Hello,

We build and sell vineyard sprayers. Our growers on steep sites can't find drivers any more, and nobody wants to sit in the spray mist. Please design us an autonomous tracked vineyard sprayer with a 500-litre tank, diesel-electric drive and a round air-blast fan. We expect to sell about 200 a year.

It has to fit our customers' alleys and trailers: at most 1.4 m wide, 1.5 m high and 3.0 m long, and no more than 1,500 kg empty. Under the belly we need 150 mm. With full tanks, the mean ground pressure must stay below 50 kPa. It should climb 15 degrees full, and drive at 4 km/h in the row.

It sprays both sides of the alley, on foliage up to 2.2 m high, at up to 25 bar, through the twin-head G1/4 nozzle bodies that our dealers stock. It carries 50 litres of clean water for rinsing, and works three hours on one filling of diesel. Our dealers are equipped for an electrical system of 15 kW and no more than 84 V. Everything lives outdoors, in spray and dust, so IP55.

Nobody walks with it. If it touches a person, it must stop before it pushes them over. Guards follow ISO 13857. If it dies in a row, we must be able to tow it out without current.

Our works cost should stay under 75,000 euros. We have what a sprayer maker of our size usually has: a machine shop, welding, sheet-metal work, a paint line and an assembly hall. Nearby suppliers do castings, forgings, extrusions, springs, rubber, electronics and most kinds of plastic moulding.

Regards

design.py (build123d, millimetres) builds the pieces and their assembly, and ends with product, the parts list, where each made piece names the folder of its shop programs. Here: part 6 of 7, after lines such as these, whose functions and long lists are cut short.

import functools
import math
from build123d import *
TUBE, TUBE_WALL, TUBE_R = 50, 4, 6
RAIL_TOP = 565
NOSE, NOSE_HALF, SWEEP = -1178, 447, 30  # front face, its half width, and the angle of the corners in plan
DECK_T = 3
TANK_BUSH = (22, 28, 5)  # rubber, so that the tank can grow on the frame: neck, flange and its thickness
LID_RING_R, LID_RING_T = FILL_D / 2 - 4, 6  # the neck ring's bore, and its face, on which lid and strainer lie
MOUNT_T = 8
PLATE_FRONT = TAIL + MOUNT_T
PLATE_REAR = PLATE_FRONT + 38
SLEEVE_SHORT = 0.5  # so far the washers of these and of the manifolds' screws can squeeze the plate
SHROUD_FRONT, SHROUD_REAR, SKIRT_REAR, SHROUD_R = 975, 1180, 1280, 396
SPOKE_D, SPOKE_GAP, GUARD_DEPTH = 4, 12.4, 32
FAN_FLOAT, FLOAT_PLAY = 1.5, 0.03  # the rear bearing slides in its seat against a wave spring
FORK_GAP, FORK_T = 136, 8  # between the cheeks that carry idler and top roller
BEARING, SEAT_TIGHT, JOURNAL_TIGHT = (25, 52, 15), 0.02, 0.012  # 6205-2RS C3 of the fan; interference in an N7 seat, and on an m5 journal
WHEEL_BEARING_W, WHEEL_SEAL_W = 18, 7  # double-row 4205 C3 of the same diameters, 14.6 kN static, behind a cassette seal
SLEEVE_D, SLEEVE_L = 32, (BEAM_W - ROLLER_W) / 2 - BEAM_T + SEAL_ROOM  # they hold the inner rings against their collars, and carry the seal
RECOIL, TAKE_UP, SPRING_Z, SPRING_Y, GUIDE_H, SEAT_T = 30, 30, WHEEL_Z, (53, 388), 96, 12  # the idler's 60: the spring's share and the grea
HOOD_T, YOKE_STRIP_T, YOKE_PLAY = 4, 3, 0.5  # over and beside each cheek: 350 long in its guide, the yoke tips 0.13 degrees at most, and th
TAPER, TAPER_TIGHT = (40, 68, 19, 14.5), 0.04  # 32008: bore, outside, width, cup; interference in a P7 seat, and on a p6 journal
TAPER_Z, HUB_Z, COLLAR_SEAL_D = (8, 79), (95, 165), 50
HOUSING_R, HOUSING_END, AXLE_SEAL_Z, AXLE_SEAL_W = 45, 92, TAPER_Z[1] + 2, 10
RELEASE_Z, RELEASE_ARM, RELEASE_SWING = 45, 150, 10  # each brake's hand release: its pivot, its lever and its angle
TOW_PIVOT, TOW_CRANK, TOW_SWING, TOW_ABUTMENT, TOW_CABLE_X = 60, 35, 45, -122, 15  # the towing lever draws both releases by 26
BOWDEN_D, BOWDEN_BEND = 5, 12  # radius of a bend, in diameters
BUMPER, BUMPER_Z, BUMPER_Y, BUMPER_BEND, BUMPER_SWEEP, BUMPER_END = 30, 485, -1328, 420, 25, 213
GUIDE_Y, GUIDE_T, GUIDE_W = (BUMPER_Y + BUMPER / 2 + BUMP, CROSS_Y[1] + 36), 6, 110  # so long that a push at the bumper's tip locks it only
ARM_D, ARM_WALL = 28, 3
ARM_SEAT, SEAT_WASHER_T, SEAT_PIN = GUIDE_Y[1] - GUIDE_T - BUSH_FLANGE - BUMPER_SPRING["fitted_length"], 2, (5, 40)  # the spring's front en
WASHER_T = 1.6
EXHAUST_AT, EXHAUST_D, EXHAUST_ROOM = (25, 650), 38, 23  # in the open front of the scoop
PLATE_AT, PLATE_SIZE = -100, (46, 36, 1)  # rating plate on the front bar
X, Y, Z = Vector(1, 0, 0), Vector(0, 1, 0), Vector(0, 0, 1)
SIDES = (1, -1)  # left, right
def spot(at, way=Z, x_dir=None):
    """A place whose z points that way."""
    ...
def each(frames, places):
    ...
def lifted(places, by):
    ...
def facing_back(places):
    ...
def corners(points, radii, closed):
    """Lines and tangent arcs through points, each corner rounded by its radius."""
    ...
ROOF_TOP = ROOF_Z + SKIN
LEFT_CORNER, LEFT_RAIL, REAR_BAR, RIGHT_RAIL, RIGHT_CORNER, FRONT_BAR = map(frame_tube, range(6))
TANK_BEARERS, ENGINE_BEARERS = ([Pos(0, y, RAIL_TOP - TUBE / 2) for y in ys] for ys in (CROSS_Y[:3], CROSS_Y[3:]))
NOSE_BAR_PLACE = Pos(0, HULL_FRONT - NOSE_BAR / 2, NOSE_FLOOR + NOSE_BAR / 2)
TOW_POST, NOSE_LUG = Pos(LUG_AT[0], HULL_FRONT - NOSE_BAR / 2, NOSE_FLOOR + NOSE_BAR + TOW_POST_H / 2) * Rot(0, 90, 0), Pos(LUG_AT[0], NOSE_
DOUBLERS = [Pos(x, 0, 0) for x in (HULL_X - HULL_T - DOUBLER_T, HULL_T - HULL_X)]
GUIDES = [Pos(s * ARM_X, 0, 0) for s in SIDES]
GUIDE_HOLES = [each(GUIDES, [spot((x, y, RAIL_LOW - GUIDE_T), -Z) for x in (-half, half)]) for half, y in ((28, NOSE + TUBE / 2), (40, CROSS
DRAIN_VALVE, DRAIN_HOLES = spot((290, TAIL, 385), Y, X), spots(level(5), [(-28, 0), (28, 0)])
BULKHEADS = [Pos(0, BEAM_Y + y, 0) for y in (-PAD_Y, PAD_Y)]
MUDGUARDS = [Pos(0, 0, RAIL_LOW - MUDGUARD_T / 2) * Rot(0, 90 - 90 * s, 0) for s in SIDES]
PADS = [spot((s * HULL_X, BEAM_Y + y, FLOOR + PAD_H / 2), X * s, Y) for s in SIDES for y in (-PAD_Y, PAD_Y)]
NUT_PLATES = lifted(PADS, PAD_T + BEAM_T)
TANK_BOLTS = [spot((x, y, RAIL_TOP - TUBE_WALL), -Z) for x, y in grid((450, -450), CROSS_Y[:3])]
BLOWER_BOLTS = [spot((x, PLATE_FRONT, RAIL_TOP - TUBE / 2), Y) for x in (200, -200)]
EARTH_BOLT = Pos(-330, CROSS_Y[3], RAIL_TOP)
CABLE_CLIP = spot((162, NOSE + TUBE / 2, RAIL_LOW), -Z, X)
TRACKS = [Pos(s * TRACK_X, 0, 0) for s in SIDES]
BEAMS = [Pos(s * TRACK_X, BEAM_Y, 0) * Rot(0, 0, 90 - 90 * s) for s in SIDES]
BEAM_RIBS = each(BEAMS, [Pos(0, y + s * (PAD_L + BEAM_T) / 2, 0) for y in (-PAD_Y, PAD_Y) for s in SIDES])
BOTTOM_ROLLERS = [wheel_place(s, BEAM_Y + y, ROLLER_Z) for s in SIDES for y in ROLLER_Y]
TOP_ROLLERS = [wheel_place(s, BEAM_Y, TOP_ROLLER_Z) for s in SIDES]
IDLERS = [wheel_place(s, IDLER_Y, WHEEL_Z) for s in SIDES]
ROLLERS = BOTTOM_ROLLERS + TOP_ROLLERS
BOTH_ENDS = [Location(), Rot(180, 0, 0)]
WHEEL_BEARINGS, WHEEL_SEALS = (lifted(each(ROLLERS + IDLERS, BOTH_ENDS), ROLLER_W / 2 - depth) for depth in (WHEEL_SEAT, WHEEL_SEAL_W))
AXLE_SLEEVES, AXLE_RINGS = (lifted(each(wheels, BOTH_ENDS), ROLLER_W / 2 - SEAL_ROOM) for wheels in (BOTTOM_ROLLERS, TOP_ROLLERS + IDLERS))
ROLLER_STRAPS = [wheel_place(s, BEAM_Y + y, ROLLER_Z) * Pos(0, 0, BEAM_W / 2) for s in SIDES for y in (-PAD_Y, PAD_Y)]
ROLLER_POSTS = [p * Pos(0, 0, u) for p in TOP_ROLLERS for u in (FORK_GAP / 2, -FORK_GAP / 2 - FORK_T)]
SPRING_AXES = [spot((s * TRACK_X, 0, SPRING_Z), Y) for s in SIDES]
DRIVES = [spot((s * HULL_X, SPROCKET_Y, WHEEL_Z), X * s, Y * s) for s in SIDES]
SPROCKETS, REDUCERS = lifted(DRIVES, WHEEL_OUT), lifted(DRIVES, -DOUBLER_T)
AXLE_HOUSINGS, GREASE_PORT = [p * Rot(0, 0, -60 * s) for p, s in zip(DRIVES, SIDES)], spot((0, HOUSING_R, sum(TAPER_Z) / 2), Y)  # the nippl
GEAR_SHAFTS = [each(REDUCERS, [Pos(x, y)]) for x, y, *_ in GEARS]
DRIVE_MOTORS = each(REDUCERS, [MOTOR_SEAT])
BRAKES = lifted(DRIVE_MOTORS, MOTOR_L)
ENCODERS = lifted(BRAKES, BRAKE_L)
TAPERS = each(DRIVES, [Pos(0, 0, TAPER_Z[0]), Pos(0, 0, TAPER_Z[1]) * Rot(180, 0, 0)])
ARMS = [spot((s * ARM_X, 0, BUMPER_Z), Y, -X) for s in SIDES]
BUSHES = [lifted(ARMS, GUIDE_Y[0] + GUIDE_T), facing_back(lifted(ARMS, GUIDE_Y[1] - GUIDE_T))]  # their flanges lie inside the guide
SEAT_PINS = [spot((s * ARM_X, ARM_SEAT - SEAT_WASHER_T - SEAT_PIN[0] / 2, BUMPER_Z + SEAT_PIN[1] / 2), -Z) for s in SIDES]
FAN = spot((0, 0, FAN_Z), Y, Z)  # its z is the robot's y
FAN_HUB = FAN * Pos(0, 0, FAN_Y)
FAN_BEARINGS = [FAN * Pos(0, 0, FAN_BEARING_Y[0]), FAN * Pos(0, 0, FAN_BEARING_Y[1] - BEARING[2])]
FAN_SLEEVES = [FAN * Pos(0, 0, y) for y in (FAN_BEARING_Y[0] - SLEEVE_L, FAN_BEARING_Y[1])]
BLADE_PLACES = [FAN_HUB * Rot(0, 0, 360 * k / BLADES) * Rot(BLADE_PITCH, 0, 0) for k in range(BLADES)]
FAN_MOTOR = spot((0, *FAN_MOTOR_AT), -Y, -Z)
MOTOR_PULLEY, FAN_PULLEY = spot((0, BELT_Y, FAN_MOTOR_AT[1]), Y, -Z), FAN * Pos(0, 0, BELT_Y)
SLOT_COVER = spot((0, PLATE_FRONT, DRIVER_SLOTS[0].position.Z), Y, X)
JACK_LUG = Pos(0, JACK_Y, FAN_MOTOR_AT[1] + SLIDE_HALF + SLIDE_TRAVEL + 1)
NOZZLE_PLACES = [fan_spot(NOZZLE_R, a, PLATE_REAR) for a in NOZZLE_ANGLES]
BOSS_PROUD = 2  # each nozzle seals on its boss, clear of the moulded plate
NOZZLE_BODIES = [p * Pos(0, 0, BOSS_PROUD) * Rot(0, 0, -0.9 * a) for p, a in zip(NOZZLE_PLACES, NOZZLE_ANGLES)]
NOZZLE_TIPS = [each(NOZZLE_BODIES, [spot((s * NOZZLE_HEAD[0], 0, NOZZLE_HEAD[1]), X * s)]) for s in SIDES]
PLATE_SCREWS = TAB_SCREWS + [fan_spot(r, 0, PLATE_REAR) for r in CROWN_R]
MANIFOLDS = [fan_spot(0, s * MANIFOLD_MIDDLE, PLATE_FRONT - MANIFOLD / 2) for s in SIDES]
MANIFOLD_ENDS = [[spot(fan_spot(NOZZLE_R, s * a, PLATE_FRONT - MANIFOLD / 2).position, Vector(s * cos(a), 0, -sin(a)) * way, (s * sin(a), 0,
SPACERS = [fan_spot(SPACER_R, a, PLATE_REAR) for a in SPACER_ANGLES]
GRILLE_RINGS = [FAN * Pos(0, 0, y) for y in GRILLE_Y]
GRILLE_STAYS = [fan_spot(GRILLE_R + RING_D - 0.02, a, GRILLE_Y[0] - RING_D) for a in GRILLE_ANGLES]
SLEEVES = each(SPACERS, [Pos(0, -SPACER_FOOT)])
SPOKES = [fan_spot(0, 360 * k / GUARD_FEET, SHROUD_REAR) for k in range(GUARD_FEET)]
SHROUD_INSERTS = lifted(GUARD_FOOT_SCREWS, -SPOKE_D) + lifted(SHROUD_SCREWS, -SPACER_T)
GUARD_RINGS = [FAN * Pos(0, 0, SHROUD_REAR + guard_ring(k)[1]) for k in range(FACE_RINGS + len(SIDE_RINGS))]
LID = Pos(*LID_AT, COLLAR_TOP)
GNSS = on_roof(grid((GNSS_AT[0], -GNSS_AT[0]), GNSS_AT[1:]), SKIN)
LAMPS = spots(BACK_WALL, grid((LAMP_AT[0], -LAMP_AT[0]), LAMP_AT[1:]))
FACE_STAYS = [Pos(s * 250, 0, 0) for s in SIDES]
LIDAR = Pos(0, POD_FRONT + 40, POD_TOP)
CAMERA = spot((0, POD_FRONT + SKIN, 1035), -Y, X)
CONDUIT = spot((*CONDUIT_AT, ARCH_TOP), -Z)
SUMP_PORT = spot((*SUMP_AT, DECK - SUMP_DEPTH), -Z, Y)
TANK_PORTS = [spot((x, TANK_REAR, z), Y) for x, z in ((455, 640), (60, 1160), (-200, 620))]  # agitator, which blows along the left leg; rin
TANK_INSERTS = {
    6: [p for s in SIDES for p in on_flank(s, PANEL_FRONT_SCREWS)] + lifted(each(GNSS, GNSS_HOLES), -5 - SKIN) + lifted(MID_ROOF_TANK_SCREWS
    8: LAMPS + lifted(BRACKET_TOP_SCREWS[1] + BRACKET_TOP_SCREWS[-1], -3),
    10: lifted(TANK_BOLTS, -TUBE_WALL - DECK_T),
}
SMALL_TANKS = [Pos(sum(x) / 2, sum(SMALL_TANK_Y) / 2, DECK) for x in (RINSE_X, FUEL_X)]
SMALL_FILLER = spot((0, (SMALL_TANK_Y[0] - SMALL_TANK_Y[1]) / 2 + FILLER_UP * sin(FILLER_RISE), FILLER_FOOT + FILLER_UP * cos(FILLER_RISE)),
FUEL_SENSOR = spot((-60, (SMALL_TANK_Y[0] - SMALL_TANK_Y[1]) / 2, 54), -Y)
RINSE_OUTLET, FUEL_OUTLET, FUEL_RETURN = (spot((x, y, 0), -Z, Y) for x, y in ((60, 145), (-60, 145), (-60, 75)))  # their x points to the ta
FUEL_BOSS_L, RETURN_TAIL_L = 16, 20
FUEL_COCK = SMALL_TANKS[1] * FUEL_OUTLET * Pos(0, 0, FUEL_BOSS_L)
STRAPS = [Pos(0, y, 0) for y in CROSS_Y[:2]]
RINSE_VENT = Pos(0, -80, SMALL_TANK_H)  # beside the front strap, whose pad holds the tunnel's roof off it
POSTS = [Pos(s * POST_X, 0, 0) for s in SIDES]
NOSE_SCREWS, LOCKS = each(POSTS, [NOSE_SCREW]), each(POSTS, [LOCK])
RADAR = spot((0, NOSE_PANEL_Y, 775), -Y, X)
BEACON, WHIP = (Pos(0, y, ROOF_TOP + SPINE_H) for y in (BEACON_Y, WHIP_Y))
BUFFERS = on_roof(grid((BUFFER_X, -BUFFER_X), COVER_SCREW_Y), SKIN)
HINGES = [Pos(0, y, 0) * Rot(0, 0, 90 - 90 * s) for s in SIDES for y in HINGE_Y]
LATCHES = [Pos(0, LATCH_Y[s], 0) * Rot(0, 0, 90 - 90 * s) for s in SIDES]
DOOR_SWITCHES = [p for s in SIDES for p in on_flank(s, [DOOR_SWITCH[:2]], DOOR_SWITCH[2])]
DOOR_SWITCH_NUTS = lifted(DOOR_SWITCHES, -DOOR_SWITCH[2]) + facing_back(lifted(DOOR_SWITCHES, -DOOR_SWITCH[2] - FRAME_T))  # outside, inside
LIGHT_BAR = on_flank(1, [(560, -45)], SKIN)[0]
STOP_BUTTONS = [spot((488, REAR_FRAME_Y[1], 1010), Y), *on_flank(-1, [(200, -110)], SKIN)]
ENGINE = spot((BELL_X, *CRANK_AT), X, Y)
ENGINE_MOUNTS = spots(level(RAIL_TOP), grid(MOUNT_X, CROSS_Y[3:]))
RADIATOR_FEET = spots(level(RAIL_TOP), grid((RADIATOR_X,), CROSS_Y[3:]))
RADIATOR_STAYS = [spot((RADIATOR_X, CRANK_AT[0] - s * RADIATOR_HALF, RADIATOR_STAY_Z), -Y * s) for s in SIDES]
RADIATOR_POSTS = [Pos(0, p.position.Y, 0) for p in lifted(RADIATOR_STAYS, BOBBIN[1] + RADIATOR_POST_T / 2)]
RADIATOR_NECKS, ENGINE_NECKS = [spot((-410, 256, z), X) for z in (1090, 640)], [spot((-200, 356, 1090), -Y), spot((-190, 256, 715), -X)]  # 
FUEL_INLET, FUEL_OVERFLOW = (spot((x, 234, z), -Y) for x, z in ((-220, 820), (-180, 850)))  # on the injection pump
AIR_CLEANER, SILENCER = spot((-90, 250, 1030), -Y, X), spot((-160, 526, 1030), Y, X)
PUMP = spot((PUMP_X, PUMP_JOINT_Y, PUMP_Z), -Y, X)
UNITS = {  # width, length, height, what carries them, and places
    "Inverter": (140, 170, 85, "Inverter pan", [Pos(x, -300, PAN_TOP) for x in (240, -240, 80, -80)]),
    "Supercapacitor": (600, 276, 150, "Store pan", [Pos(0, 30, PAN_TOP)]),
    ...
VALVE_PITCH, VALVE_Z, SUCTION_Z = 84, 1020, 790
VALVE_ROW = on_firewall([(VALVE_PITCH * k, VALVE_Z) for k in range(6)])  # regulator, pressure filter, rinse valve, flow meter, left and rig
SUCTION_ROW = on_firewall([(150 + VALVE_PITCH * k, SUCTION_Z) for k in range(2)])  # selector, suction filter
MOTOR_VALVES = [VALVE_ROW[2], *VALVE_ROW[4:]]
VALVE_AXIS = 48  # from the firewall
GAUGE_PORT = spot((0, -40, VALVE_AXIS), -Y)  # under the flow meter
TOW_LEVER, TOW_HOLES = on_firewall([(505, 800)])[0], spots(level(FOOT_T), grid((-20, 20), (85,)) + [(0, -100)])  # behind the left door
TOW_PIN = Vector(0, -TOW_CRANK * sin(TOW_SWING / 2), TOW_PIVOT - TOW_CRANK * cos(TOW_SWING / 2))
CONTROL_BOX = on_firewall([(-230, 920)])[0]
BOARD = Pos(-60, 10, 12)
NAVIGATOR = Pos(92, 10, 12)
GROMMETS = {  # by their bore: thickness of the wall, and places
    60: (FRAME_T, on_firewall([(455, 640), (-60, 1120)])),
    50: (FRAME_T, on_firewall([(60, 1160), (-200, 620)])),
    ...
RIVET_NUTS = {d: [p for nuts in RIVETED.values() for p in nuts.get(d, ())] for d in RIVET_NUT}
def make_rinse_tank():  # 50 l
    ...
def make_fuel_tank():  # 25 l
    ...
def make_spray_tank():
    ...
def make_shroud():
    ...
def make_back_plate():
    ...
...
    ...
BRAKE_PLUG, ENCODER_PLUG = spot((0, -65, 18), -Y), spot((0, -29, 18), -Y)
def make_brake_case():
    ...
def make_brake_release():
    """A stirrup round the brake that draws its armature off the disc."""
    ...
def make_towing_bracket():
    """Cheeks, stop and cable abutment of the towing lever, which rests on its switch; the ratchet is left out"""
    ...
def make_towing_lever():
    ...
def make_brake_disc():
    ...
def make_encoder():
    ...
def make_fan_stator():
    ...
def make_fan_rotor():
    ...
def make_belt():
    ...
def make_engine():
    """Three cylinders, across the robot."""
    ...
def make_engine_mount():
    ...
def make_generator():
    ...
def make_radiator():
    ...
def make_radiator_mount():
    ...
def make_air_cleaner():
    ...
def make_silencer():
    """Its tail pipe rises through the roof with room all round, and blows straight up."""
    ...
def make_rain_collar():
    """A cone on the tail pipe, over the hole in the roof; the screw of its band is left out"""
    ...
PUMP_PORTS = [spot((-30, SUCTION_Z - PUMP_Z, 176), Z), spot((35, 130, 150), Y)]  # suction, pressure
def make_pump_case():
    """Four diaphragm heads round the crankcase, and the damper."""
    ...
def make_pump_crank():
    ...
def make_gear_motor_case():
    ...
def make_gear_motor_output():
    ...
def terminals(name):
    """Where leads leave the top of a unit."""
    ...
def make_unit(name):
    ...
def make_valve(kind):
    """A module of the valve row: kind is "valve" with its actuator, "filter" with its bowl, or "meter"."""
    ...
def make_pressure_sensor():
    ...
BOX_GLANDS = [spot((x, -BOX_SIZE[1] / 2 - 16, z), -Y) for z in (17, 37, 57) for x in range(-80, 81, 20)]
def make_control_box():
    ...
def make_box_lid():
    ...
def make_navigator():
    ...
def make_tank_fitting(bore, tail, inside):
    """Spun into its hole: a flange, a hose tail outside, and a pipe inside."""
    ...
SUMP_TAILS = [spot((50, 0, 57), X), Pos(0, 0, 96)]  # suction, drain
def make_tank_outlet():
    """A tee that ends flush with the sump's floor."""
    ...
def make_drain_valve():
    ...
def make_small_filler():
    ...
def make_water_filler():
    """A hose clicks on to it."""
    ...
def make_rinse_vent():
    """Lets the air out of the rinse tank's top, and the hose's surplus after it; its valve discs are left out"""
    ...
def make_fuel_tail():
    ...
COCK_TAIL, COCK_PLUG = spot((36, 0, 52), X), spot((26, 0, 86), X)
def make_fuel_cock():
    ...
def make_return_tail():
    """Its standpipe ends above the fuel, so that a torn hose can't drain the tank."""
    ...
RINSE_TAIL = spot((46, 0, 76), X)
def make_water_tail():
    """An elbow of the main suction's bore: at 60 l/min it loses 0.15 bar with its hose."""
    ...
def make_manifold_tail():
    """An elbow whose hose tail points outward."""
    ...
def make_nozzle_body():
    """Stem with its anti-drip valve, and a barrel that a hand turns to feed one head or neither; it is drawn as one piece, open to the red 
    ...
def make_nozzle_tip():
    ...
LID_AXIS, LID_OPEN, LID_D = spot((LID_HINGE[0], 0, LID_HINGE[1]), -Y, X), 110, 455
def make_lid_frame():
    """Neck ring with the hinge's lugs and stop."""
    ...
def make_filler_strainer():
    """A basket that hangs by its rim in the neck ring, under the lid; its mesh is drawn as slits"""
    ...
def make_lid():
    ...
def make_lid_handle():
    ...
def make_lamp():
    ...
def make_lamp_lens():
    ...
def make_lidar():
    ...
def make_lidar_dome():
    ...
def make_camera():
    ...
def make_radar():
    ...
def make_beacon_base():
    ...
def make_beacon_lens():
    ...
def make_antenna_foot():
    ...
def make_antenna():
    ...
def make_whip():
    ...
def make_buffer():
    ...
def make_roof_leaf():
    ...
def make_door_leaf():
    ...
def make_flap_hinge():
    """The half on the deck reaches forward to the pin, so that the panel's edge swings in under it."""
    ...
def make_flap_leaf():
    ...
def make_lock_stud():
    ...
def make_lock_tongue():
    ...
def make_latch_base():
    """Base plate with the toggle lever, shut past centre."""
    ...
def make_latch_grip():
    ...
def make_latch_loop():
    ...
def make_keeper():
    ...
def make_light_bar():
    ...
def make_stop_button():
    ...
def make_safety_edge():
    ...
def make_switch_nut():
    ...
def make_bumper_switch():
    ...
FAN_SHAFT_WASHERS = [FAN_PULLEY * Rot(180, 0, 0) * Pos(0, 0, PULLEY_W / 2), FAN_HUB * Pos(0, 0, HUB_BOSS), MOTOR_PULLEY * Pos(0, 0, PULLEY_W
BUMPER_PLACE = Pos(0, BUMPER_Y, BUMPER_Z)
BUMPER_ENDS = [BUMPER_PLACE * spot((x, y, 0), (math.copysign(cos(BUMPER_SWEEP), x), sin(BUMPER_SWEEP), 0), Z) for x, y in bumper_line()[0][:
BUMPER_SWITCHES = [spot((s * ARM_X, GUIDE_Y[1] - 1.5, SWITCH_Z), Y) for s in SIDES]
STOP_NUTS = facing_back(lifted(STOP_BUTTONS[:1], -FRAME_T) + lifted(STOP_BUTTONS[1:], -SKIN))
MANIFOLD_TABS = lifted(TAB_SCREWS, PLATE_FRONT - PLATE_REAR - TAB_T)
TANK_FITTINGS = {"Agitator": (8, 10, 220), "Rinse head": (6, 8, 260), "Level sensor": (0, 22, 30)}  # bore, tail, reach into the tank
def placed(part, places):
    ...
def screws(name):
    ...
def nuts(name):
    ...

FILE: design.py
# ---------------------------------------------------------------- cables and hoses

# Drive rail, unearthed: generator (15 kW, 54 V, 160 A a phase, 50 mm2) -> controlled rectifier, precharge and contactor in the power box <-> supercapacitor (50 mm2).
#   The rectifier charges to 76 V; the chopper starts at 79 V and holds the rail under the store's 83.7 V. Down 15 degrees the full robot returns 3.2 kW,
#   and the resistor, in the engine's coolant, takes 5.2 kW. Slow fuses of 100 A feed the two track inverters and the fan's (72 and 86 A rated, twice that
#   for seconds, 16 mm2), 50 A the pump's (10 mm2), 20 A the converter. The controller keeps the sum to the generator's 15 kW: fan, pump and converter take
#   10.2 kW, and the tracks the rest, which is full speed on the level and 0.85 m/s up 10 degrees; the store carries the turns.
# 12 V rail: battery (50 Ah) -> master switch -> starter, converter (50 A) and relay box (40 A, 6 mm2). The switch's earth bar joins the battery's minus to
#   engine and frame. With the switch off, the store's own contactor opens, and no lead outside it is live.
#   Relay box: start relay (30 A) -> starter solenoid, glow relay (30 A) -> glow plugs, run relay (10 A) -> stop solenoid, fuel cock and engine controller; 10 A -> control board;
#   2 A -> safety relay; and 7.5 and 3 A -> its first two contacts.
# Towing needs no current: the lever behind the left door lifts both brakes by Bowden cables, and its switch keeps the safety relay tripped meanwhile.
# Safety relay: two channels from each stop button, the safety edge, both bumper switches, the towing lever with the left door's switch in series, the right door's switch and the navigator's obstacle output, 10 mA each. It latches until it is reset.
#   Contact 1: the two brakes (5 A, 1.5 mm2). Contact 2: the inverters' safe torque off. Contact 3: the board's safe supply (3 A) for the five valves and
#   the coils of contactor, run relay and start relay. So a stop takes off the torque, drops brakes and contactor, shuts the valves and the fuel cock, and stops the engine.
# Track motors: left and right inverter, by three cores of 16 mm2; each inverter also reads its encoder (5 V) and switches its brake (12 V, 2.5 A).
# Pump motor and fan motor: third and fourth inverter. One cable runs through all four with CAN, safe torque off and the brakes' supply.
# Board: fuses of its own for the safe supply (5 A), lamps (4 A), navigator (4 A), and logic with sensors (1 A). Outputs: the three coils, five valves, headlamps,
#   beacon, status lamp. Inputs: flow meter, pressure sensor, spray and fuel level. By CAN it sets the engine's speed and reads its oil pressure and coolant temperature.
# Navigator: two satellite antennas, whip, lidar, camera and radar; it talks to the board by CAN.
# Liquid: sump or rinse tank -> selector -> suction filter -> pump (60 l/min) -> regulator -> pressure filter -> rinse valve's tee -> flow meter -> left and
#   right section valve -> manifolds -> twelve nozzles (40 l/min at 25 bar). The regulator's surplus, 20 l/min at least, drives the venturi agitator.
#   The sump drains by a valve at the tail. Diesel: tank -> solenoid cock -> lift pump -> injection pump; its overflow and the leak-off -> standpipe in the tank.
#   Both hoses run inside the hull.


def ends(name, k=0):
    return each(UNITS[name][4][k:k + 1], terminals(name))


def on_box(k):
    return CONTROL_BOX * BOX_GLANDS[k]


def lead(d, finish, start, route, end, body="frame", moving=0, far="frame", bend=None):
    """A cable between two terminals. Each word of the route moves it to a coordinate; a bare letter takes the far terminal's. So many of its first points move with body, and its last with far."""
    points = [start.position]
    for word in route.split():
        to = list(points[-1])
        for move in word.split(","):
            axis = "xyz".index(move[0])
            to[axis] = float(move[1:]) if move[1:] else list(end.position)[axis]
        points.append(Vector(to))
    edges = corners(points, [0, *[(bend or BEND) * d] * (len(points) - 2), 0], False).order_edges()
    marks = [(edges[0] @ 0, edges[0] % 0)] + [(edge @ 1, edge % 1) for edge in edges]
    bodies = [body] * moving + ["frame"] * (len(edges) - moving) + [far]
    return {"d": d, "finish": finish, "through": [[on, list(at), list(way)] for on, (at, way) in zip(bodies, marks)]}


BEND = 3.4  # radius of a bend, in diameters
POWER, SIGNAL, HOSE = "#e0701a rubber", "black rubber", "#202224 rubber"
POWER_BOX, BATTERY, MASTER, CONVERTER, STORE, RESISTOR, SAFETY, RELAYS = map(ends, ("Power box", "Battery", "Master switch", "Converter", "Supercapacitor", "Braking resistor", "Safety relay", "Relay box"))
INVERTERS = [ends("Inverter", k) for k in range(4)]  # left, right, pump, fan
VALVES = [VALVE_ROW[0], *MOTOR_VALVES, SUCTION_ROW[0]]  # regulator, rinse, left, right, selector
VALVE_OUTLETS, VALVE_PLUGS = each(VALVES, [spot((0, -60, VALVE_AXIS), -Y)]), each(VALVES, [spot((0, 70, VALVE_AXIS + 30), Z)])
TANK_TAILS = lifted([*TANK_PORTS, SMALL_TANKS[1] * FUEL_SENSOR], 26)
MANIFOLD_TAILS = each(MANIFOLD_ENDS[1], [spot((30, 0, 14), X)])
RELEASE_TIPS, TOW_NIPPLES = each(BRAKES, [spot((RELEASE_ARM, 0, RELEASE_Z - 8), -Z)]), [TOW_LEVER * spot(TOW_PIN + Vector(s * TOW_CABLE_X, -4, 0), -Y) for s in SIDES]
CABLES = [
    lead(30, HOSE, SUMP_PORT * SUMP_TAILS[0], "y z", VALVE_OUTLETS[4]),  # sump to selector
    lead(24, HOSE, SUMP_PORT * SUMP_TAILS[1], "z372 y420 y620,x,z y", DRAIN_VALVE * spot((0, 0, -36), -Z)),  # drain
    lead(30, HOSE, SUCTION_ROW[1] * spot((-VALVE_PITCH / 2, 0, VALVE_AXIS), -X), "x y", PUMP * PUMP_PORTS[0]),  # suction
    lead(28, HOSE, RADIATOR_NECKS[0], "x y", ENGINE_NECKS[0]),  # coolant, top
    lead(28, HOSE, RADIATOR_NECKS[1], "x-370 x-270,z x", ENGINE_NECKS[1]),  # coolant, bottom
    lead(14, HOSE, RESISTOR[1], "z460 x100 y620 z x y", spot((0, 498, 690), Y)),  # coolant to the resistor
    lead(14, HOSE, RESISTOR[2], "z440 y640 z x y", spot((-20, 498, 655), Y)),  # coolant from the resistor
    lead(18, HOSE, PUMP * PUMP_PORTS[1], "z1150 x-110 y z x", VALVE_ROW[0] * spot((VALVE_PITCH / 2, 0, VALVE_AXIS), X)),  # pressure
    lead(16, HOSE, VALVE_OUTLETS[0], "z870 y160 x290 z750 y110,z640 x y", TANK_TAILS[0]),  # surplus to the agitator
    lead(16, HOSE, MANIFOLD_TAILS[0], "x455,z655 x470,z590 x445,y868,z535 x390,y895,z455 x285,y900 y745 z670 x540 z850 y145 x400 x,y z", VALVE_OUTLETS[2]),  # left section
    lead(16, HOSE, MANIFOLD_TAILS[1], "x-455,z655 x-470,z590 x-445,y868,z535 x-390,y895,z455 x-285,y900 y745 x-160 z750 y580 x300 y160 z870 x y z", VALVE_OUTLETS[3]),  # right section
    lead(14, HOSE, VALVE_OUTLETS[1], "z900 x y150 z y", TANK_TAILS[1]),  # rinse head
    lead(30, HOSE, SMALL_TANKS[0] * RINSE_OUTLET * RINSE_TAIL, "y z x", SUCTION_ROW[0] * spot((VALVE_PITCH / 2, 0, VALVE_AXIS), X)),  # rinse water
    lead(12, HOSE, FUEL_COCK * COCK_TAIL, "y-480 x100,y-400 y135 z590 x z y", FUEL_INLET),  # diesel
    lead(12, HOSE, SMALL_TANKS[1] * FUEL_RETURN * Pos(0, 0, RETURN_TAIL_L), "z500 x60 y165 z610 x z y", FUEL_OVERFLOW),  # diesel return
    lead(BOWDEN_D, SIGNAL, RELEASE_TIPS[0], "x175 y-700 y-500,z355 y z600 x z", TOW_NIPPLES[0], "left brake release", 1, "towing lever", BOWDEN_BEND),  # left brake release
    lead(BOWDEN_D, SIGNAL, RELEASE_TIPS[1], "x-160 y-760,z385 y-560 y-470,z350 y-175 x220 y z585 x z", TOW_NIPPLES[1], "right brake release", 1, "towing lever", BOWDEN_BEND),  # right brake release
    lead(24, POWER, ENGINE * spot((0, 185, 60), Y), "z970 y674 z490 y x z", POWER_BOX[11]),  # generator
    lead(14, POWER, POWER_BOX[0], "z460 x-100 y220 x y z", STORE[0]),  # store, plus
    lead(14, POWER, POWER_BOX[3], "z440 x-50 z340 y220 z480 x y z", STORE[1]),  # store, minus
    lead(16, POWER, POWER_BOX[9], "z410 y430 x-40 z300 y180 z410 x y z", INVERTERS[0][1]),  # left inverter
    lead(16, POWER, POWER_BOX[1], "z460 y z", INVERTERS[1][1]),  # right inverter
    lead(12, POWER, POWER_BOX[6], "z410 x-80 z320 y230 z410 y x z", INVERTERS[2][1]),  # pump inverter
    lead(16, POWER, POWER_BOX[4], "z500 y z390 x z", INVERTERS[3][1]),  # fan inverter
    lead(17, POWER, INVERTERS[0][0], "z375 y-480 x125,y-560 y-760 x,y-860,z470 y z", DRIVE_MOTORS[0] * MOTOR_PLUG),  # left motor
    lead(17, POWER, INVERTERS[1][0], "z375 y-500 x-170,y-540,z455 x,y z", DRIVE_MOTORS[1] * MOTOR_PLUG),  # right motor
    lead(14, POWER, INVERTERS[2][0], "z410 y20 z910 y116 x y z", PUMP * spot((0, 100, -260), Y)),  # pump motor
    lead(17, POWER, INVERTERS[3][0], "z440 y60 y180,z372 y400 y520,z x-240 y x", FAN_MOTOR * MOTOR_PLUG),  # fan motor
    lead(10, POWER, POWER_BOX[10], "z400 x-30 y x z", RESISTOR[0]),  # resistor
    lead(8, POWER, POWER_BOX[7], "z380 y460 x z320 y z", CONVERTER[0]),  # converter
    lead(11, SIGNAL, BATTERY[0], "z x y", MASTER[6]),  # battery, plus
    lead(11, SIGNAL, BATTERY[1], "z790 x-360 y190 z x y", MASTER[7]),  # battery, minus
    lead(11, SIGNAL, MASTER[0], "y110 x-140 y z x", spot((-40, 248, 720), -X)),  # starter
    lead(11, SIGNAL, MASTER[2], "y188 z x y", spot((-320, 278, 740), -Y)),  # engine earth
    lead(8, SIGNAL, MASTER[4], "y160 z620 x y z", EARTH_BOLT * Pos(0, 0, HEX_HEAD[8])),  # frame earth
    lead(10, SIGNAL, CONVERTER[1], "z300 y180 x-310 z x y", MASTER[3]),  # charging
    lead(6, SIGNAL, INVERTERS[0][2], "z380 y-930 x y z", BRAKES[0] * BRAKE_PLUG),  # left brake
    lead(6, SIGNAL, INVERTERS[1][2], "z390 y-450 x y z", BRAKES[1] * BRAKE_PLUG),  # right brake
    lead(5, SIGNAL, INVERTERS[0][4], "z390 x220 y-940 x y z", ENCODERS[0] * ENCODER_PLUG),  # left encoder
    lead(5, SIGNAL, INVERTERS[1][4], "z330 y-450 x y z", ENCODERS[1] * ENCODER_PLUG),  # right encoder
    lead(7, SIGNAL, INVERTERS[1][5], "z340 x z", INVERTERS[3][3]),  # CAN
    lead(7, SIGNAL, INVERTERS[3][5], "z340 x z", INVERTERS[2][3]),  # CAN
    lead(7, SIGNAL, INVERTERS[2][5], "z400 x z", INVERTERS[0][3]),  # CAN
    lead(5, SIGNAL, INVERTERS[1][3], "z300 y-200 x y z", on_box(8)),  # CAN
    lead(9, SIGNAL, MASTER[1], "y130 x,z y", RELAYS[0]),  # relay box
    lead(8, SIGNAL, RELAYS[1], "y150 x-300 z770 x y z", on_box(18)),  # the board's supply
    lead(5, SIGNAL, RELAYS[2], "y110 z790 x y z", on_box(25)),  # relay coils
    lead(9, SIGNAL, RELAYS[3], "y180 x z y", spot((-260, 234, 860), -Y)),  # starter solenoid, glow plugs and stop solenoid
    lead(8, SIGNAL, RELAYS[4], "y170 x,z y", SAFETY[2]),  # the safety relay's supply and contacts
    lead(5, SIGNAL, FUEL_COCK * COCK_PLUG, "y-540 z430 x-130 z485 y-20 x-322 y165 z x,y105 y", RELAYS[5]),  # fuel cock
    lead(5, SIGNAL, TOW_LEVER * spot((10, 70, 40), X), "x470 z675 y95 x-120 y155,z x y", SAFETY[7]),  # towing lever's switch
    lead(7, SIGNAL, SAFETY[0], "y110 x-315 z420 y-150 x y z", INVERTERS[0][5]),  # brake supply and safe torque off
    lead(6, SIGNAL, SAFETY[1], "y100 x z770 y z", on_box(7)),  # safe supply, obstacle output and reset
    lead(5, SIGNAL, POWER_BOX[5], "z384 x-260,y441 y220 x,y z", STORE[2]),  # the store's contactor
    lead(6, SIGNAL, POWER_BOX[2], "z480 x-220 y160 x z790 y z", on_box(26)),  # contactor
    lead(5, SIGNAL, LAMPS[0] * spot((-12, 0, 20), -X), "x85.5,y-995.5 z500 y-860 z540 x z490 y z", on_box(0)),  # left headlamp
    lead(5, SIGNAL, LAMPS[1] * spot((12, 0, 20), X), "x55 x76.5,y-995.5,z1050 z470 x10 y x z", on_box(1)),  # right headlamp
    lead(5, SIGNAL, LIDAR * spot((0, 32.5, 13), Y), "y-1023 z1052 x85.5,y-1004.5 z400 x20 z460 y x z", on_box(2)),  # lidar
    lead(5, SIGNAL, CAMERA * spot((0, 0, -40), -Z), "y-1030 x76.5,y-1004.5 z410 x40 z460 y-20 z630 x y z", on_box(3)),  # camera
    lead(5, SIGNAL, RADAR * spot((0, -45, -13), -Y), "z640 y-1075,z625 y-1100,z595 z470 y-130 z510 x y z", on_box(4), "nose flap", 2),  # radar
    lead(4, SIGNAL, BUMPER_SWITCHES[0] * spot((0, 0, -50), -Z), "y-580 z420 x180 z450 y-460 x-10 y-110 x-300 y120 z x y", SAFETY[3]),  # left bumper switch
    lead(4, SIGNAL, BUMPER_SWITCHES[1] * spot((0, 0, -50), -Z), "y-580 x-185 y-500,z475 y-90 x-295 y130 z x y", SAFETY[6]),  # right bumper switch
    lead(5, SIGNAL, BUMPER_PLACE * spot((150, BUMPER / 2, 0), Y), "y-1290 y-1245,z450 y-1195,z509 y-940 z550 x-170 z480 y-60 x-310 y140 z x y", SAFETY[4], "bumper", 3),  # safety edge
    lead(5, SIGNAL, TANK_TAILS[2], "y x z", on_box(9)),  # spray level
    lead(4, SIGNAL, TANK_TAILS[3], "y-1128 x30 x7,y-1100,z600 z480 x-30 y x z", on_box(17)),  # fuel level
    lead(4, SIGNAL, VALVE_ROW[3] * GAUGE_PORT * Pos(0, 0, 46), "z900 y120 x-40 z780 x y z", on_box(6)),  # pressure sensor
    lead(5, SIGNAL, spot((-75, 252, 850), -Y), "y200 z790 x y z", on_box(5)),  # engine controller
    lead(5, SIGNAL, VALVE_PLUGS[0], "y100 x-60 z800 x y z", on_box(10)),  # regulator
    lead(5, SIGNAL, VALVE_PLUGS[1], "y100 z770 x y z", on_box(16)),  # rinse valve
    lead(5, SIGNAL, VALVE_PLUGS[2], "y100 x210 z760 x y z", on_box(11)),  # left section valve
    lead(5, SIGNAL, VALVE_PLUGS[3], "y110 x180 z760 x y z", on_box(12)),  # right section valve
    lead(4, SIGNAL, VALVE_PLUGS[4], "y130 x z800 y z", on_box(24)),  # selector
    lead(4, SIGNAL, VALVE_ROW[3] * spot((0, 50, VALVE_AXIS), Y), "z1090 y90 z770 x y z", on_box(13)),  # flow meter
    lead(5, SIGNAL, STOP_BUTTONS[0] * spot((0, 0, -44), -Z), "y120 x-40 z930 y160 x z y", SAFETY[5]),  # rear stop button
    lead(5, SIGNAL, STOP_BUTTONS[1] * spot((0, 0, -44), -Z), "x-490,z751.6 x,y150,z y", SAFETY[8]),  # side stop button
    lead(4, SIGNAL, DOOR_SWITCHES[0] * spot((0, 0, -50), -Z), "x440,z1136.7 y140,z1080 z y x", TOW_LEVER * spot((10, 85, 25), X)),  # left door's switch
    lead(4, SIGNAL, DOOR_SWITCHES[1] * spot((0, 0, -50), -Z), "x-432,z1134.6 z y", SAFETY[9]),  # right door's switch
    lead(4, SIGNAL, LIGHT_BAR * Rot(180, 0, 0), "x530,z817.3 x320 z770 y120 x z800 y z", on_box(21)),  # status lamp
    lead(4, SIGNAL, BEACON * Rot(180, 0, 0), "z1235 x10,y-180 y40 z1130 y90 z790 x y z", on_box(14)),  # beacon
    lead(3, SIGNAL, WHIP * spot((0, 0, -8), -Z), "z1130 y110 z790 x y z", on_box(15)),  # whip
    lead(4, SIGNAL, GNSS[0] * spot((0, 26, 22), Y), "y-70 z1140 x-60 y90 z830 x z800 y z", on_box(22)),  # left satellite antenna
    lead(4, SIGNAL, GNSS[1] * spot((0, 26, 22), Y), "y-70 z1130 x-50 y110 z830 x z800 y z", on_box(23)),  # right satellite antenna
]

if __name__ == "__main__":
    inner_ring, outer_ring = (functools.partial(make_ring, *diameters) for diameters in ((BEARING[0], 33.6), (34.2, BEARING[1])))
    assembly = Compound(children=[
        Location() * make_belly(),  # Belly-1
        Location() * make_inverter_pan(),  # Inverter pan-1
        Location() * make_store_pan(),  # Store pan-1
        Location() * make_power_pan(),  # Power pan-1
        Location() * make_battery_tray(),  # Battery tray-1
        Location() * make_left_hull_side(),  # Left hull side-1
        Location() * make_right_hull_side(),  # Right hull side-1
        Location() * make_hull_end(),  # Hull end-1
        *placed(make_bulkhead(), BULKHEADS),  # Bulkhead
        *placed(make_beam_pad(), PADS),  # Beam pad
        NOSE_BAR_PLACE * make_nose_bar(),  # Nose bar-1
        TOW_POST * make_tow_post(),  # Tow post-1
        *placed(make_axle_doubler(), DOUBLERS),  # Axle doubler
        spot((PLATE_AT, NOSE, RAIL_TOP - TUBE / 2), -Y, X) * make_rating_plate(),  # Rating plate-1
        DRAIN_VALVE * make_drain_valve(),  # Drain valve-1
        LEFT_RAIL[0] * make_left_rail(),  # Left rail-1
        RIGHT_RAIL[0] * make_right_rail(),  # Right rail-1
        *placed(make_corner_rail(), [LEFT_CORNER[0], RIGHT_CORNER[0] * Rot(0, 180, 0)]),  # Corner rail
        FRONT_BAR[0] * make_front_bar(),  # Front bar-1
        REAR_BAR[0] * make_rear_bar(),  # Rear bar-1
        *placed(make_crush_tube(), lifted(BLOWER_BOLTS, -MOUNT_T - TUBE)),  # Crush tube
        *placed(make_tank_bearer(), TANK_BEARERS),  # Tank bearer
        *placed(make_engine_bearer(), ENGINE_BEARERS),  # Engine bearer
        *placed(make_mudguard(), MUDGUARDS),  # Mudguard
        *placed(make_radiator_post(), RADIATOR_POSTS),  # Radiator post
        *placed(make_bumper_guide(), GUIDES),  # Bumper guide
        *placed(make_guide_bush(), BUSHES[0]),  # Front bush
        *placed(make_guide_bush(), BUSHES[1]),  # Rear bush
        *placed(make_ring(8.4, 16, WASHER_T), GUIDE_HOLES[0] + GUIDE_HOLES[1]),  # Guide washer
        Location() * make_deck(),  # Deck-1
        Location() * make_motor_guard(),  # Motor guard-1
        NOSE_LUG * make_nose_lug(),  # Nose lug-1
        BUMPER_PLACE * make_bumper(),  # Bumper-1
        BUMPER_PLACE * make_safety_edge(),  # Safety edge-1
        *placed(make_bumper_cap(), BUMPER_ENDS),  # Bumper cap
        CABLE_CLIP * make_cable_clip(),  # Cable clip-1
        *placed(make_bumper_arm(), ARMS),  # Bumper arm
        *placed(make_bumper_stud(), lifted(ARMS, GUIDE_Y[1])),  # Bumper stud
        *placed(make_ring(ARM_D + 0.3, 40, SEAT_WASHER_T), lifted(ARMS, ARM_SEAT - SEAT_WASHER_T)),  # Seat washer
        *placed(make_pin(*SEAT_PIN), SEAT_PINS),  # Seat pin
        *placed(make_bumper_spring(), lifted(ARMS, ARM_SEAT)),  # Bumper spring
        *placed(make_bumper_flag(), lifted(ARMS, GUIDE_Y[1])),  # Bumper flag
        *placed(make_bumper_switch(), BUMPER_SWITCHES + DOOR_SWITCHES),  # Bumper switch
        *placed(make_switch_nut(), lifted(BUMPER_SWITCHES, -GUIDE_T - 2.5) + DOOR_SWITCH_NUTS),  # Switch nut
        *placed(make_track(), TRACKS),  # Track
        *placed(make_track_beam(), BEAMS),  # Track beam
        *placed(make_beam_wall(), BEAMS),  # Beam wall
        *placed(make_nut_plate(), NUT_PLATES),  # Nut plate
        *placed(make_beam_rib(), BEAM_RIBS),  # Beam rib
        *placed(make_roller_post(), ROLLER_POSTS),  # Roller post
        *placed(make_sprocket_hood(), TRACKS),  # Sprocket hood
        *placed(make_yoke_guide(), TRACKS),  # Yoke guide
        *placed(make_spring_seat(), TRACKS),  # Spring seat
        *placed(make_roller_strap(), ROLLER_STRAPS),  # Roller strap
        *placed(make_roller(), ROLLERS),  # Roller
        *placed(make_roller_axle(), BOTTOM_ROLLERS),  # Roller axle
        *placed(make_short_axle(), TOP_ROLLERS + IDLERS),  # Short axle
        *placed(inner_ring(WHEEL_BEARING_W), WHEEL_BEARINGS),  # Inner ring
        *placed(outer_ring(WHEEL_BEARING_W), WHEEL_BEARINGS),  # Outer ring
        *placed(make_ring(SLEEVE_D, BEARING[1], WHEEL_SEAL_W), WHEEL_SEALS),  # Wheel seal
        *placed(make_axle_sleeve(), AXLE_SLEEVES + FAN_SLEEVES),  # Axle sleeve
        *placed(make_axle_ring(), AXLE_RINGS),  # Axle ring
        *placed(make_yoke_back(), TRACKS),  # Yoke back
        *placed(make_yoke_cheek(), each(TRACKS, [Pos(s * (FORK_GAP + FORK_T) / 2, 0) for s in SIDES])),  # Yoke cheek
        *placed(make_yoke_strip(), each(TRACKS, [Pos(s * ((FORK_GAP + YOKE_STRIP_T) / 2 + FORK_T), 0) for s in SIDES])),  # Yoke strip
        *placed(make_grease_cylinder(), SPRING_AXES),  # Grease cylinder
        *placed(make_grease_piston(), SPRING_AXES),  # Grease piston
        *placed(make_recoil_spring(), lifted(SPRING_AXES, SPRING_Y[0])),  # Recoil spring
        *placed(make_idler_hub(), IDLERS),  # Idler hub
        *placed(make_idler(), IDLERS),  # Idler
        *placed(make_sprocket(), SPROCKETS),  # Sprocket
        *placed(make_sprocket_hub(), DRIVES),  # Sprocket hub
        *placed(make_hub_washer(), lifted(DRIVES, HUB_Z[1])),  # Hub washer
        *placed(make_drive_shaft(), DRIVES),  # Drive shaft
        *placed(make_key(*DRIVE_KEYS[0]), DRIVES),  # Reducer key
        *placed(make_key(*DRIVE_KEYS[1]), each(DRIVES, [Location(), Rot(0, 0, 180)])),  # Hub key
        *placed(make_axle_housing(), AXLE_HOUSINGS),  # Axle housing
        *placed(make_taper_cone(), TAPERS),  # Bearing cone
        *placed(make_taper_cup(), TAPERS),  # Bearing cup
        *placed(make_lock_nut(), lifted(DRIVES, TAPER_Z[0] - 9)),  # Lock nut
        *placed(make_ring(COLLAR_SEAL_D, TAPER[1], AXLE_SEAL_W), lifted(DRIVES, AXLE_SEAL_Z)),  # Shaft seal
        *placed(make_grease_nipple(), each(AXLE_HOUSINGS, [GREASE_PORT])),  # Grease nipple
        *placed(make_reducer_case(), REDUCERS),  # Reducer case
        *placed(make_reducer_output(), REDUCERS),  # Reducer output
        *placed(make_lay_shaft(1), GEAR_SHAFTS[1]),  # Reducer slow shaft
        *placed(make_lay_shaft(2), GEAR_SHAFTS[2]),  # Reducer fast shaft
        *placed(make_reducer_input(), GEAR_SHAFTS[3]),  # Reducer input
        *placed(make_drive_stator(), DRIVE_MOTORS),  # Track motor stator
        *placed(make_drive_rotor(), DRIVE_MOTORS),  # Track motor rotor
        *placed(make_brake_case(), BRAKES),  # Brake
        *placed(make_brake_disc(), BRAKES),  # Brake disc
        *placed(make_brake_release(), BRAKES),  # Brake release
        TOW_LEVER * make_towing_bracket(),  # Towing bracket-1
        TOW_LEVER * make_towing_lever(),  # Towing lever-1
        *placed(make_encoder(), ENCODERS),  # Encoder
        *placed(make_unit("Inverter"), UNITS["Inverter"][4]),  # Inverter
        *placed(make_unit("Supercapacitor"), UNITS["Supercapacitor"][4]),  # Supercapacitor
        *placed(make_unit("Battery"), UNITS["Battery"][4]),  # Battery
        *placed(make_unit("Power box"), UNITS["Power box"][4]),  # Power box
        *placed(make_unit("Converter"), UNITS["Converter"][4]),  # Converter
        *placed(make_unit("Braking resistor"), UNITS["Braking resistor"][4]),  # Braking resistor
        *placed(make_unit("Master switch"), UNITS["Master switch"][4]),  # Master switch
        *placed(make_unit("Safety relay"), UNITS["Safety relay"][4]),  # Safety relay
        *placed(make_unit("Relay box"), UNITS["Relay box"][4]),  # Relay box
        Location() * make_engine(),  # Engine-1
        *placed(make_engine_mount(), ENGINE_MOUNTS),  # Engine mount
        ENGINE * make_generator(),  # Generator-1
        Location() * make_radiator(),  # Radiator-1

        *placed(make_radiator_mount(), RADIATOR_FEET + RADIATOR_STAYS),  # Radiator mount
        AIR_CLEANER * make_air_cleaner(),  # Air cleaner-1
        SILENCER * make_silencer(),  # Silencer-1
        Pos(*EXHAUST_AT, ROOF_TOP) * make_rain_collar(),  # Rain collar-1
        Location() * make_pump_base(),  # Pump base-1
        PUMP * make_pump_case(),  # Pump-1
        PUMP * make_pump_crank(),  # Pump crank-1
        PUMP * make_gear_motor_case(),  # Pump motor-1
        PUMP * make_gear_motor_output(),  # Pump motor shaft-1
        *placed(make_valve("valve"), MOTOR_VALVES),  # Motor valve
        VALVE_ROW[0] * make_valve("valve"),  # Regulator-1
        SUCTION_ROW[0] * make_valve("valve"),  # Selector-1
        *placed(make_valve("filter"), [VALVE_ROW[1], SUCTION_ROW[1]]),  # Line filter
        VALVE_ROW[3] * make_valve("meter"),  # Flow meter-1
        VALVE_ROW[3] * GAUGE_PORT * make_pressure_sensor(),  # Pressure sensor-1
        CONTROL_BOX * make_control_box(),  # Control box-1
        CONTROL_BOX * make_box_lid(),  # Control box lid-1
        CONTROL_BOX * BOARD * make_control_board(),  # Control board-1
        CONTROL_BOX * NAVIGATOR * make_navigator(),  # Navigator-1
        SMALL_TANKS[0] * make_rinse_tank(),  # Rinse tank-1
        SMALL_TANKS[1] * make_fuel_tank(),  # Fuel tank-1
        SMALL_TANKS[0] * SMALL_FILLER * make_water_filler(),  # Water filler-1
        SMALL_TANKS[1] * SMALL_FILLER * make_small_filler(),  # Filler neck-1
        SMALL_TANKS[0] * RINSE_OUTLET * make_water_tail(),  # Water tail-1
        SMALL_TANKS[0] * RINSE_VENT * make_rinse_vent(),  # Rinse vent-1
        SMALL_TANKS[1] * FUEL_OUTLET * make_fuel_tail(),  # Fuel tail-1
        SMALL_TANKS[1] * FUEL_RETURN * make_return_tail(),  # Return tail-1
        FUEL_COCK * make_fuel_cock(),  # Fuel cock-1
        *placed(make_tank_strap(), STRAPS),  # Tank strap
        *placed(make_tank_pad(), STRAPS),  # Tank pad
        Location() * make_spray_tank(),  # Spray tank-1
        *placed(make_insert(6), TANK_INSERTS[6]),  # Insert M6
        *placed(make_insert(8), TANK_INSERTS[8] + SHROUD_INSERTS),  # Insert M8
        *placed(make_insert(10), TANK_INSERTS[10]),  # Insert M10
        *placed(make_rivet_nut(4), RIVET_NUTS[4]),  # Rivet nut M4
        *placed(make_rivet_nut(5), RIVET_NUTS[5]),  # Rivet nut M5
        *placed(make_rivet_nut(6), RIVET_NUTS[6]),  # Rivet nut M6
        *placed(make_rivet_nut(8), RIVET_NUTS[8]),  # Rivet nut M8
        *placed(make_rivet_nut(10), RIVET_NUTS[10]),  # Rivet nut M10
        *placed(make_flanged_bush(10.5, TANK_BUSH[0], TUBE_WALL + DECK_T, *TANK_BUSH[1:]), TANK_BOLTS),  # Tank bush
        *placed(make_grommet(60), GROMMETS[60][1]),  # Grommet 60
        *placed(make_grommet(50), GROMMETS[50][1]),  # Grommet 50
        *placed(make_grommet(44), GROMMETS[44][1]),  # Grommet 44
        *placed(make_grommet(40), GROMMETS[40][1]),  # Grommet 40
        *placed(make_grommet(24), GROMMETS[24][1]),  # Grommet 24
        *placed(make_grommet(10), GROMMETS[10][1]),  # Grommet 10
        SUMP_PORT * make_tank_outlet(),  # Tank outlet-1
        TANK_PORTS[0] * make_tank_fitting(*TANK_FITTINGS["Agitator"]),  # Agitator-1
        TANK_PORTS[1] * make_tank_fitting(*TANK_FITTINGS["Rinse head"]),  # Rinse head-1
        *placed(make_tank_fitting(*TANK_FITTINGS["Level sensor"]), [TANK_PORTS[2], SMALL_TANKS[1] * FUEL_SENSOR]),  # Level sensor
        CONDUIT * make_conduit(),  # Conduit-1
        LID * make_lid_frame(),  # Lid ring-1
        LID * Pos(0, 0, LID_RING_T) * make_filler_strainer(),  # Filler strainer-1
        LID * make_lid(),  # Filler lid-1
        LID * LID_AXIS * Pos(0, 0, -60) * make_pin(8, 120),  # Lid pin-1
        LID * make_lid_handle(),  # Lid handle-1
        *placed(make_lamp(), LAMPS),  # Headlamp
        *placed(make_lamp_lens(), LAMPS),  # Headlamp lens
        Location() * make_sensor_panel(),  # Sensor panel-1
        *placed(make_panel_stay(), FACE_STAYS),  # Panel stay
        Location() * make_sensor_pod(),  # Sensor pod-1
        LIDAR * make_lidar(),  # Lidar-1
        LIDAR * make_lidar_dome(),  # Lidar dome-1
        CAMERA * make_camera(),  # Camera-1
        Location() * make_nose_panel(),  # Nose panel-1
        *placed(make_nose_post(), POSTS),  # Nose post
        *placed(make_flap_hinge(), POSTS),  # Flap hinge
        *placed(make_flap_leaf(), POSTS),  # Flap leaf
        *placed(make_lock_stud(), LOCKS),  # Lock stud
        *placed(make_ring(6.4, 12, 0.5), LOCKS),  # Lock spring
        *placed(make_lock_tongue(), LOCKS),  # Lock tongue
        RADAR * make_radar(),  # Radar-1
        Location() * make_left_corner_bracket(),  # Left corner bracket-1
        Location() * make_right_corner_bracket(),  # Right corner bracket-1
        Location() * make_left_side_panel(),  # Left side panel-1
        Location() * make_right_side_panel(),  # Right side panel-1
        Location() * make_firewall(),  # Firewall-1
        Location() * make_rear_frame(),  # Rear frame-1
        Location() * make_mid_roof(),  # Mid roof-1
        Location() * make_roof(),  # Roof-1
        Location() * make_roof_spine(),  # Roof spine-1
        Location() * make_air_scoop(),  # Air scoop-1
        Location() * make_left_lower_panel(),  # Left lower panel-1
        Location() * make_right_lower_panel(),  # Right lower panel-1
        Location() * make_left_door(),  # Left door-1
        Location() * make_right_door(),  # Right door-1
        *placed(make_roof_leaf(), HINGES),  # Roof leaf
        *placed(make_door_leaf(), HINGES),  # Door leaf
        *placed(make_latch_base(), LATCHES),  # Latch
        *placed(make_latch_grip(), LATCHES),  # Latch grip
        *placed(make_latch_loop(), LATCHES),  # Latch loop
        *placed(make_keeper(), LATCHES),  # Keeper
        *placed(make_buffer(), BUFFERS),  # Door buffer
        BEACON * make_beacon_base(),  # Beacon-1
        BEACON * make_beacon_lens(),  # Beacon lens-1
        *placed(make_antenna_foot(), GNSS),  # Antenna foot
        *placed(make_antenna(), GNSS),  # Satellite antenna
        WHIP * make_whip(),  # Whip antenna-1
        LIGHT_BAR * make_light_bar(),  # Light bar-1
        *placed(make_stop_button(), STOP_BUTTONS),  # Stop button
        *placed(make_ring(22, 29, 6), STOP_NUTS),  # Stop button nut
        Location() * make_blower_mount(),  # Blower mount-1
        Location() * make_belt_guard(),  # Belt guard-1
        SLOT_COVER * make_slot_cover(),  # Slot cover-1
        Location() * make_back_plate(),  # Back plate-1
        Location() * make_shroud(),  # Shroud-1
        *placed(make_spacer(), SPACERS),  # Spacer
        *placed(make_grille_ring(), GRILLE_RINGS),  # Grille ring
        *placed(make_grille_stay(), GRILLE_STAYS),  # Grille stay
        *placed(make_ring(8.4, 12, PLATE_REAR - PLATE_FRONT), facing_back(SLEEVES)),  # Spacer sleeve
        *placed(make_ring(6.4, 12, PLATE_REAR - PLATE_FRONT - SLEEVE_SHORT), lifted(PLATE_SCREWS, PLATE_FRONT - PLATE_REAR)),  # Manifold sleeve
        *placed(make_ring(6.4, 18, WASHER_T), PLATE_SCREWS),  # Manifold washer
        FAN * make_fan_bearing_housing(),  # Fan bearing housing-1
        *placed(inner_ring(BEARING[2]), FAN_BEARINGS),  # Fan inner ring
        *placed(outer_ring(BEARING[2]), FAN_BEARINGS),  # Fan outer ring
        FAN_BEARINGS[1] * Pos(0, 0, -FAN_FLOAT) * make_ring(42, BEARING[1] - 0.5, FAN_FLOAT),  # Bearing spring-1
        FAN * make_fan_shaft(),  # Fan shaft-1
        FAN * make_key(*FAN_KEYS[0]),  # Pulley key-1
        FAN * make_key(*FAN_KEYS[1]),  # Fan key-1
        *placed(make_fan_hub(), each([FAN_HUB], BOTH_ENDS)),  # Fan hub
        *placed(make_fan_blade(), BLADE_PLACES),  # Fan blade
        FAN_PULLEY * make_fan_pulley(),  # Fan pulley-1
        MOTOR_PULLEY * make_motor_pulley(),  # Motor pulley-1
        *placed(make_shaft_washer(), FAN_SHAFT_WASHERS),  # Shaft washer
        Location() * make_belt(),  # Fan belt-1
        FAN_MOTOR * make_fan_stator(),  # Fan motor stator-1
        FAN_MOTOR * make_fan_rotor(),  # Fan motor rotor-1
        Location() * make_fan_motor_plate(),  # Fan motor plate-1
        Location() * make_motor_slide(),  # Motor slide-1
        JACK_LUG * make_jack_lug(),  # Jack lug-1
        *placed(make_guard_spoke(), SPOKES),  # Guard spoke
        GUARD_RINGS[0] * make_guard_ring(0),  # Guard ring A-1
        GUARD_RINGS[1] * make_guard_ring(1),  # Guard ring B-1
        GUARD_RINGS[2] * make_guard_ring(2),  # Guard ring C-1
        GUARD_RINGS[3] * make_guard_ring(3),  # Guard ring D-1
        GUARD_RINGS[4] * make_guard_ring(4),  # Guard ring E-1
        GUARD_RINGS[5] * make_guard_ring(5),  # Guard ring F-1
        GUARD_RINGS[6] * make_guard_ring(6),  # Guard ring G-1
        GUARD_RINGS[7] * make_guard_ring(7),  # Guard ring H-1
        GUARD_RINGS[8] * make_guard_ring(8),  # Guard ring I-1
        GUARD_RINGS[9] * make_guard_ring(9),  # Guard ring J-1
        GUARD_RINGS[10] * make_guard_ring(10),  # Guard ring K-1
        GUARD_RINGS[11] * make_guard_ring(11),  # Guard ring L-1
        FAN * Pos(0, 0, SHROUD_REAR + GUARD_DEPTH) * make_guard_disc(),  # Guard disc-1
        *placed(make_manifold(), MANIFOLDS),  # Manifold
        *placed(make_manifold_cap(), MANIFOLD_ENDS[0]),  # Manifold cap
        *placed(make_manifold_tail(), MANIFOLD_ENDS[1]),  # Manifold inlet
        *placed(make_manifold_tab(), MANIFOLD_TABS),  # Manifold tab
        *placed(make_nozzle_boss(), lifted(NOZZLE_PLACES, BOSS_PROUD)),  # Nozzle boss
        *placed(make_nozzle_body(), NOZZLE_BODIES),  # Nozzle body
        *placed(make_nozzle_tip(), NOZZLE_TIPS[0]),  # Red tip
        *placed(make_nozzle_tip(), NOZZLE_TIPS[1]),  # Yellow tip
        *screws("Beam screw"),  # Beam screw
        *screws("Roller bolt"),  # Roller bolt
        *screws("Fork bolt"),  # Fork bolt
        *screws("Wheel bolt"),  # Wheel bolt
        *screws("Axle screw"),  # Axle screw
        *screws("Hub bolt"),  # Hub bolt
        *screws("Motor screw"),  # Motor screw
        *screws("Brake screw"),  # Brake screw
        *screws("Encoder screw"),  # Encoder screw
        *screws("Guard bolt"),  # Guard bolt
        *screws("Unit screw"),  # Unit screw
        *screws("Pan screw"),  # Pan screw
        *screws("Earth bolt"),  # Earth bolt
        *screws("Clip screw"),  # Clip screw
        *screws("Fan motor bolt"),  # Fan motor bolt
        *screws("Slide bolt"),  # Slide bolt
        *screws("Jack screw"),  # Jack screw
        *screws("Drain screw"),  # Drain screw
        *screws("Guide bolt"),  # Guide bolt
        *screws("Guide screw"),  # Guide screw
        *screws("Flap screw"),  # Flap screw
        *screws("Shaft screw"),  # Shaft screw
        *screws("Generator screw"),  # Generator screw
        *screws("Canister bolt"),  # Canister bolt
        *screws("Radiator bolt"),  # Radiator bolt
        *screws("Pump base screw"),  # Pump base screw
        *screws("Pump foot screw"),  # Pump foot screw
        *screws("Pump bolt"),  # Pump bolt
        *screws("Strap screw"),  # Strap screw
        *screws("Post screw"),  # Post screw
        *screws("Tank bolt"),  # Tank bolt
        *screws("Foot bolt"),  # Foot bolt
        *screws("Corner bolt"),  # Corner bolt
        *screws("Valve screw"),  # Valve screw
        *screws("Box screw"),  # Box screw
        *screws("Box lid screw"),  # Box lid screw
        *screws("Board screw"),  # Board screw
        *screws("Lid screw"),  # Lid screw
        *screws("Pod screw"),  # Pod screw
        *screws("Face screw"),  # Face screw
        *screws("Trim screw"),  # Trim screw
        *screws("Lidar screw"),  # Lidar screw
        *screws("Sensor screw"),  # Sensor screw
        *screws("Nose screw"),  # Nose screw
        *screws("Panel screw"),  # Panel screw
        *screws("Antenna screw"),  # Antenna screw
        *screws("Cover screw"),  # Cover screw
        *screws("Spine screw"),  # Spine screw
        *screws("Beacon screw"),  # Beacon screw
        *screws("Light bar screw"),  # Light bar screw
        *screws("Roof leaf screw"),  # Roof leaf screw
        *screws("Door screw"),  # Door screw
        *screws("Latch screw"),  # Latch screw
        *screws("Blower bolt"),  # Blower bolt
        *screws("Blower foot bolt"),  # Blower foot bolt
        *screws("Belt guard screw"),  # Belt guard screw
        *screws("Slot cover screw"),  # Slot cover screw
        *screws("Housing screw"),  # Housing screw
        *screws("Spacer bolt"),  # Spacer bolt
        *screws("Shroud bolt"),  # Shroud bolt
        *screws("Fan guard screw"),  # Fan guard screw
        *screws("Manifold screw"),  # Manifold screw
        *screws("Blade screw"),  # Blade screw
        *nuts("Tensioner nut"),  # Tensioner nut
        *nuts("Bumper nut"),  # Bumper nut
        *nuts("Guide nut"),  # Guide nut
        *nuts("Mount nut"),  # Mount nut
        *nuts("Blower nut"),  # Blower nut
        *nuts("Spacer nut"),  # Spacer nut
        *nuts("Blade nut"),  # Blade nut
        *nuts("Beacon nut"),  # Beacon nut
        *nuts("Whip nut"),  # Whip nut
        *nuts("Trim nut"),  # Trim nut
    ])
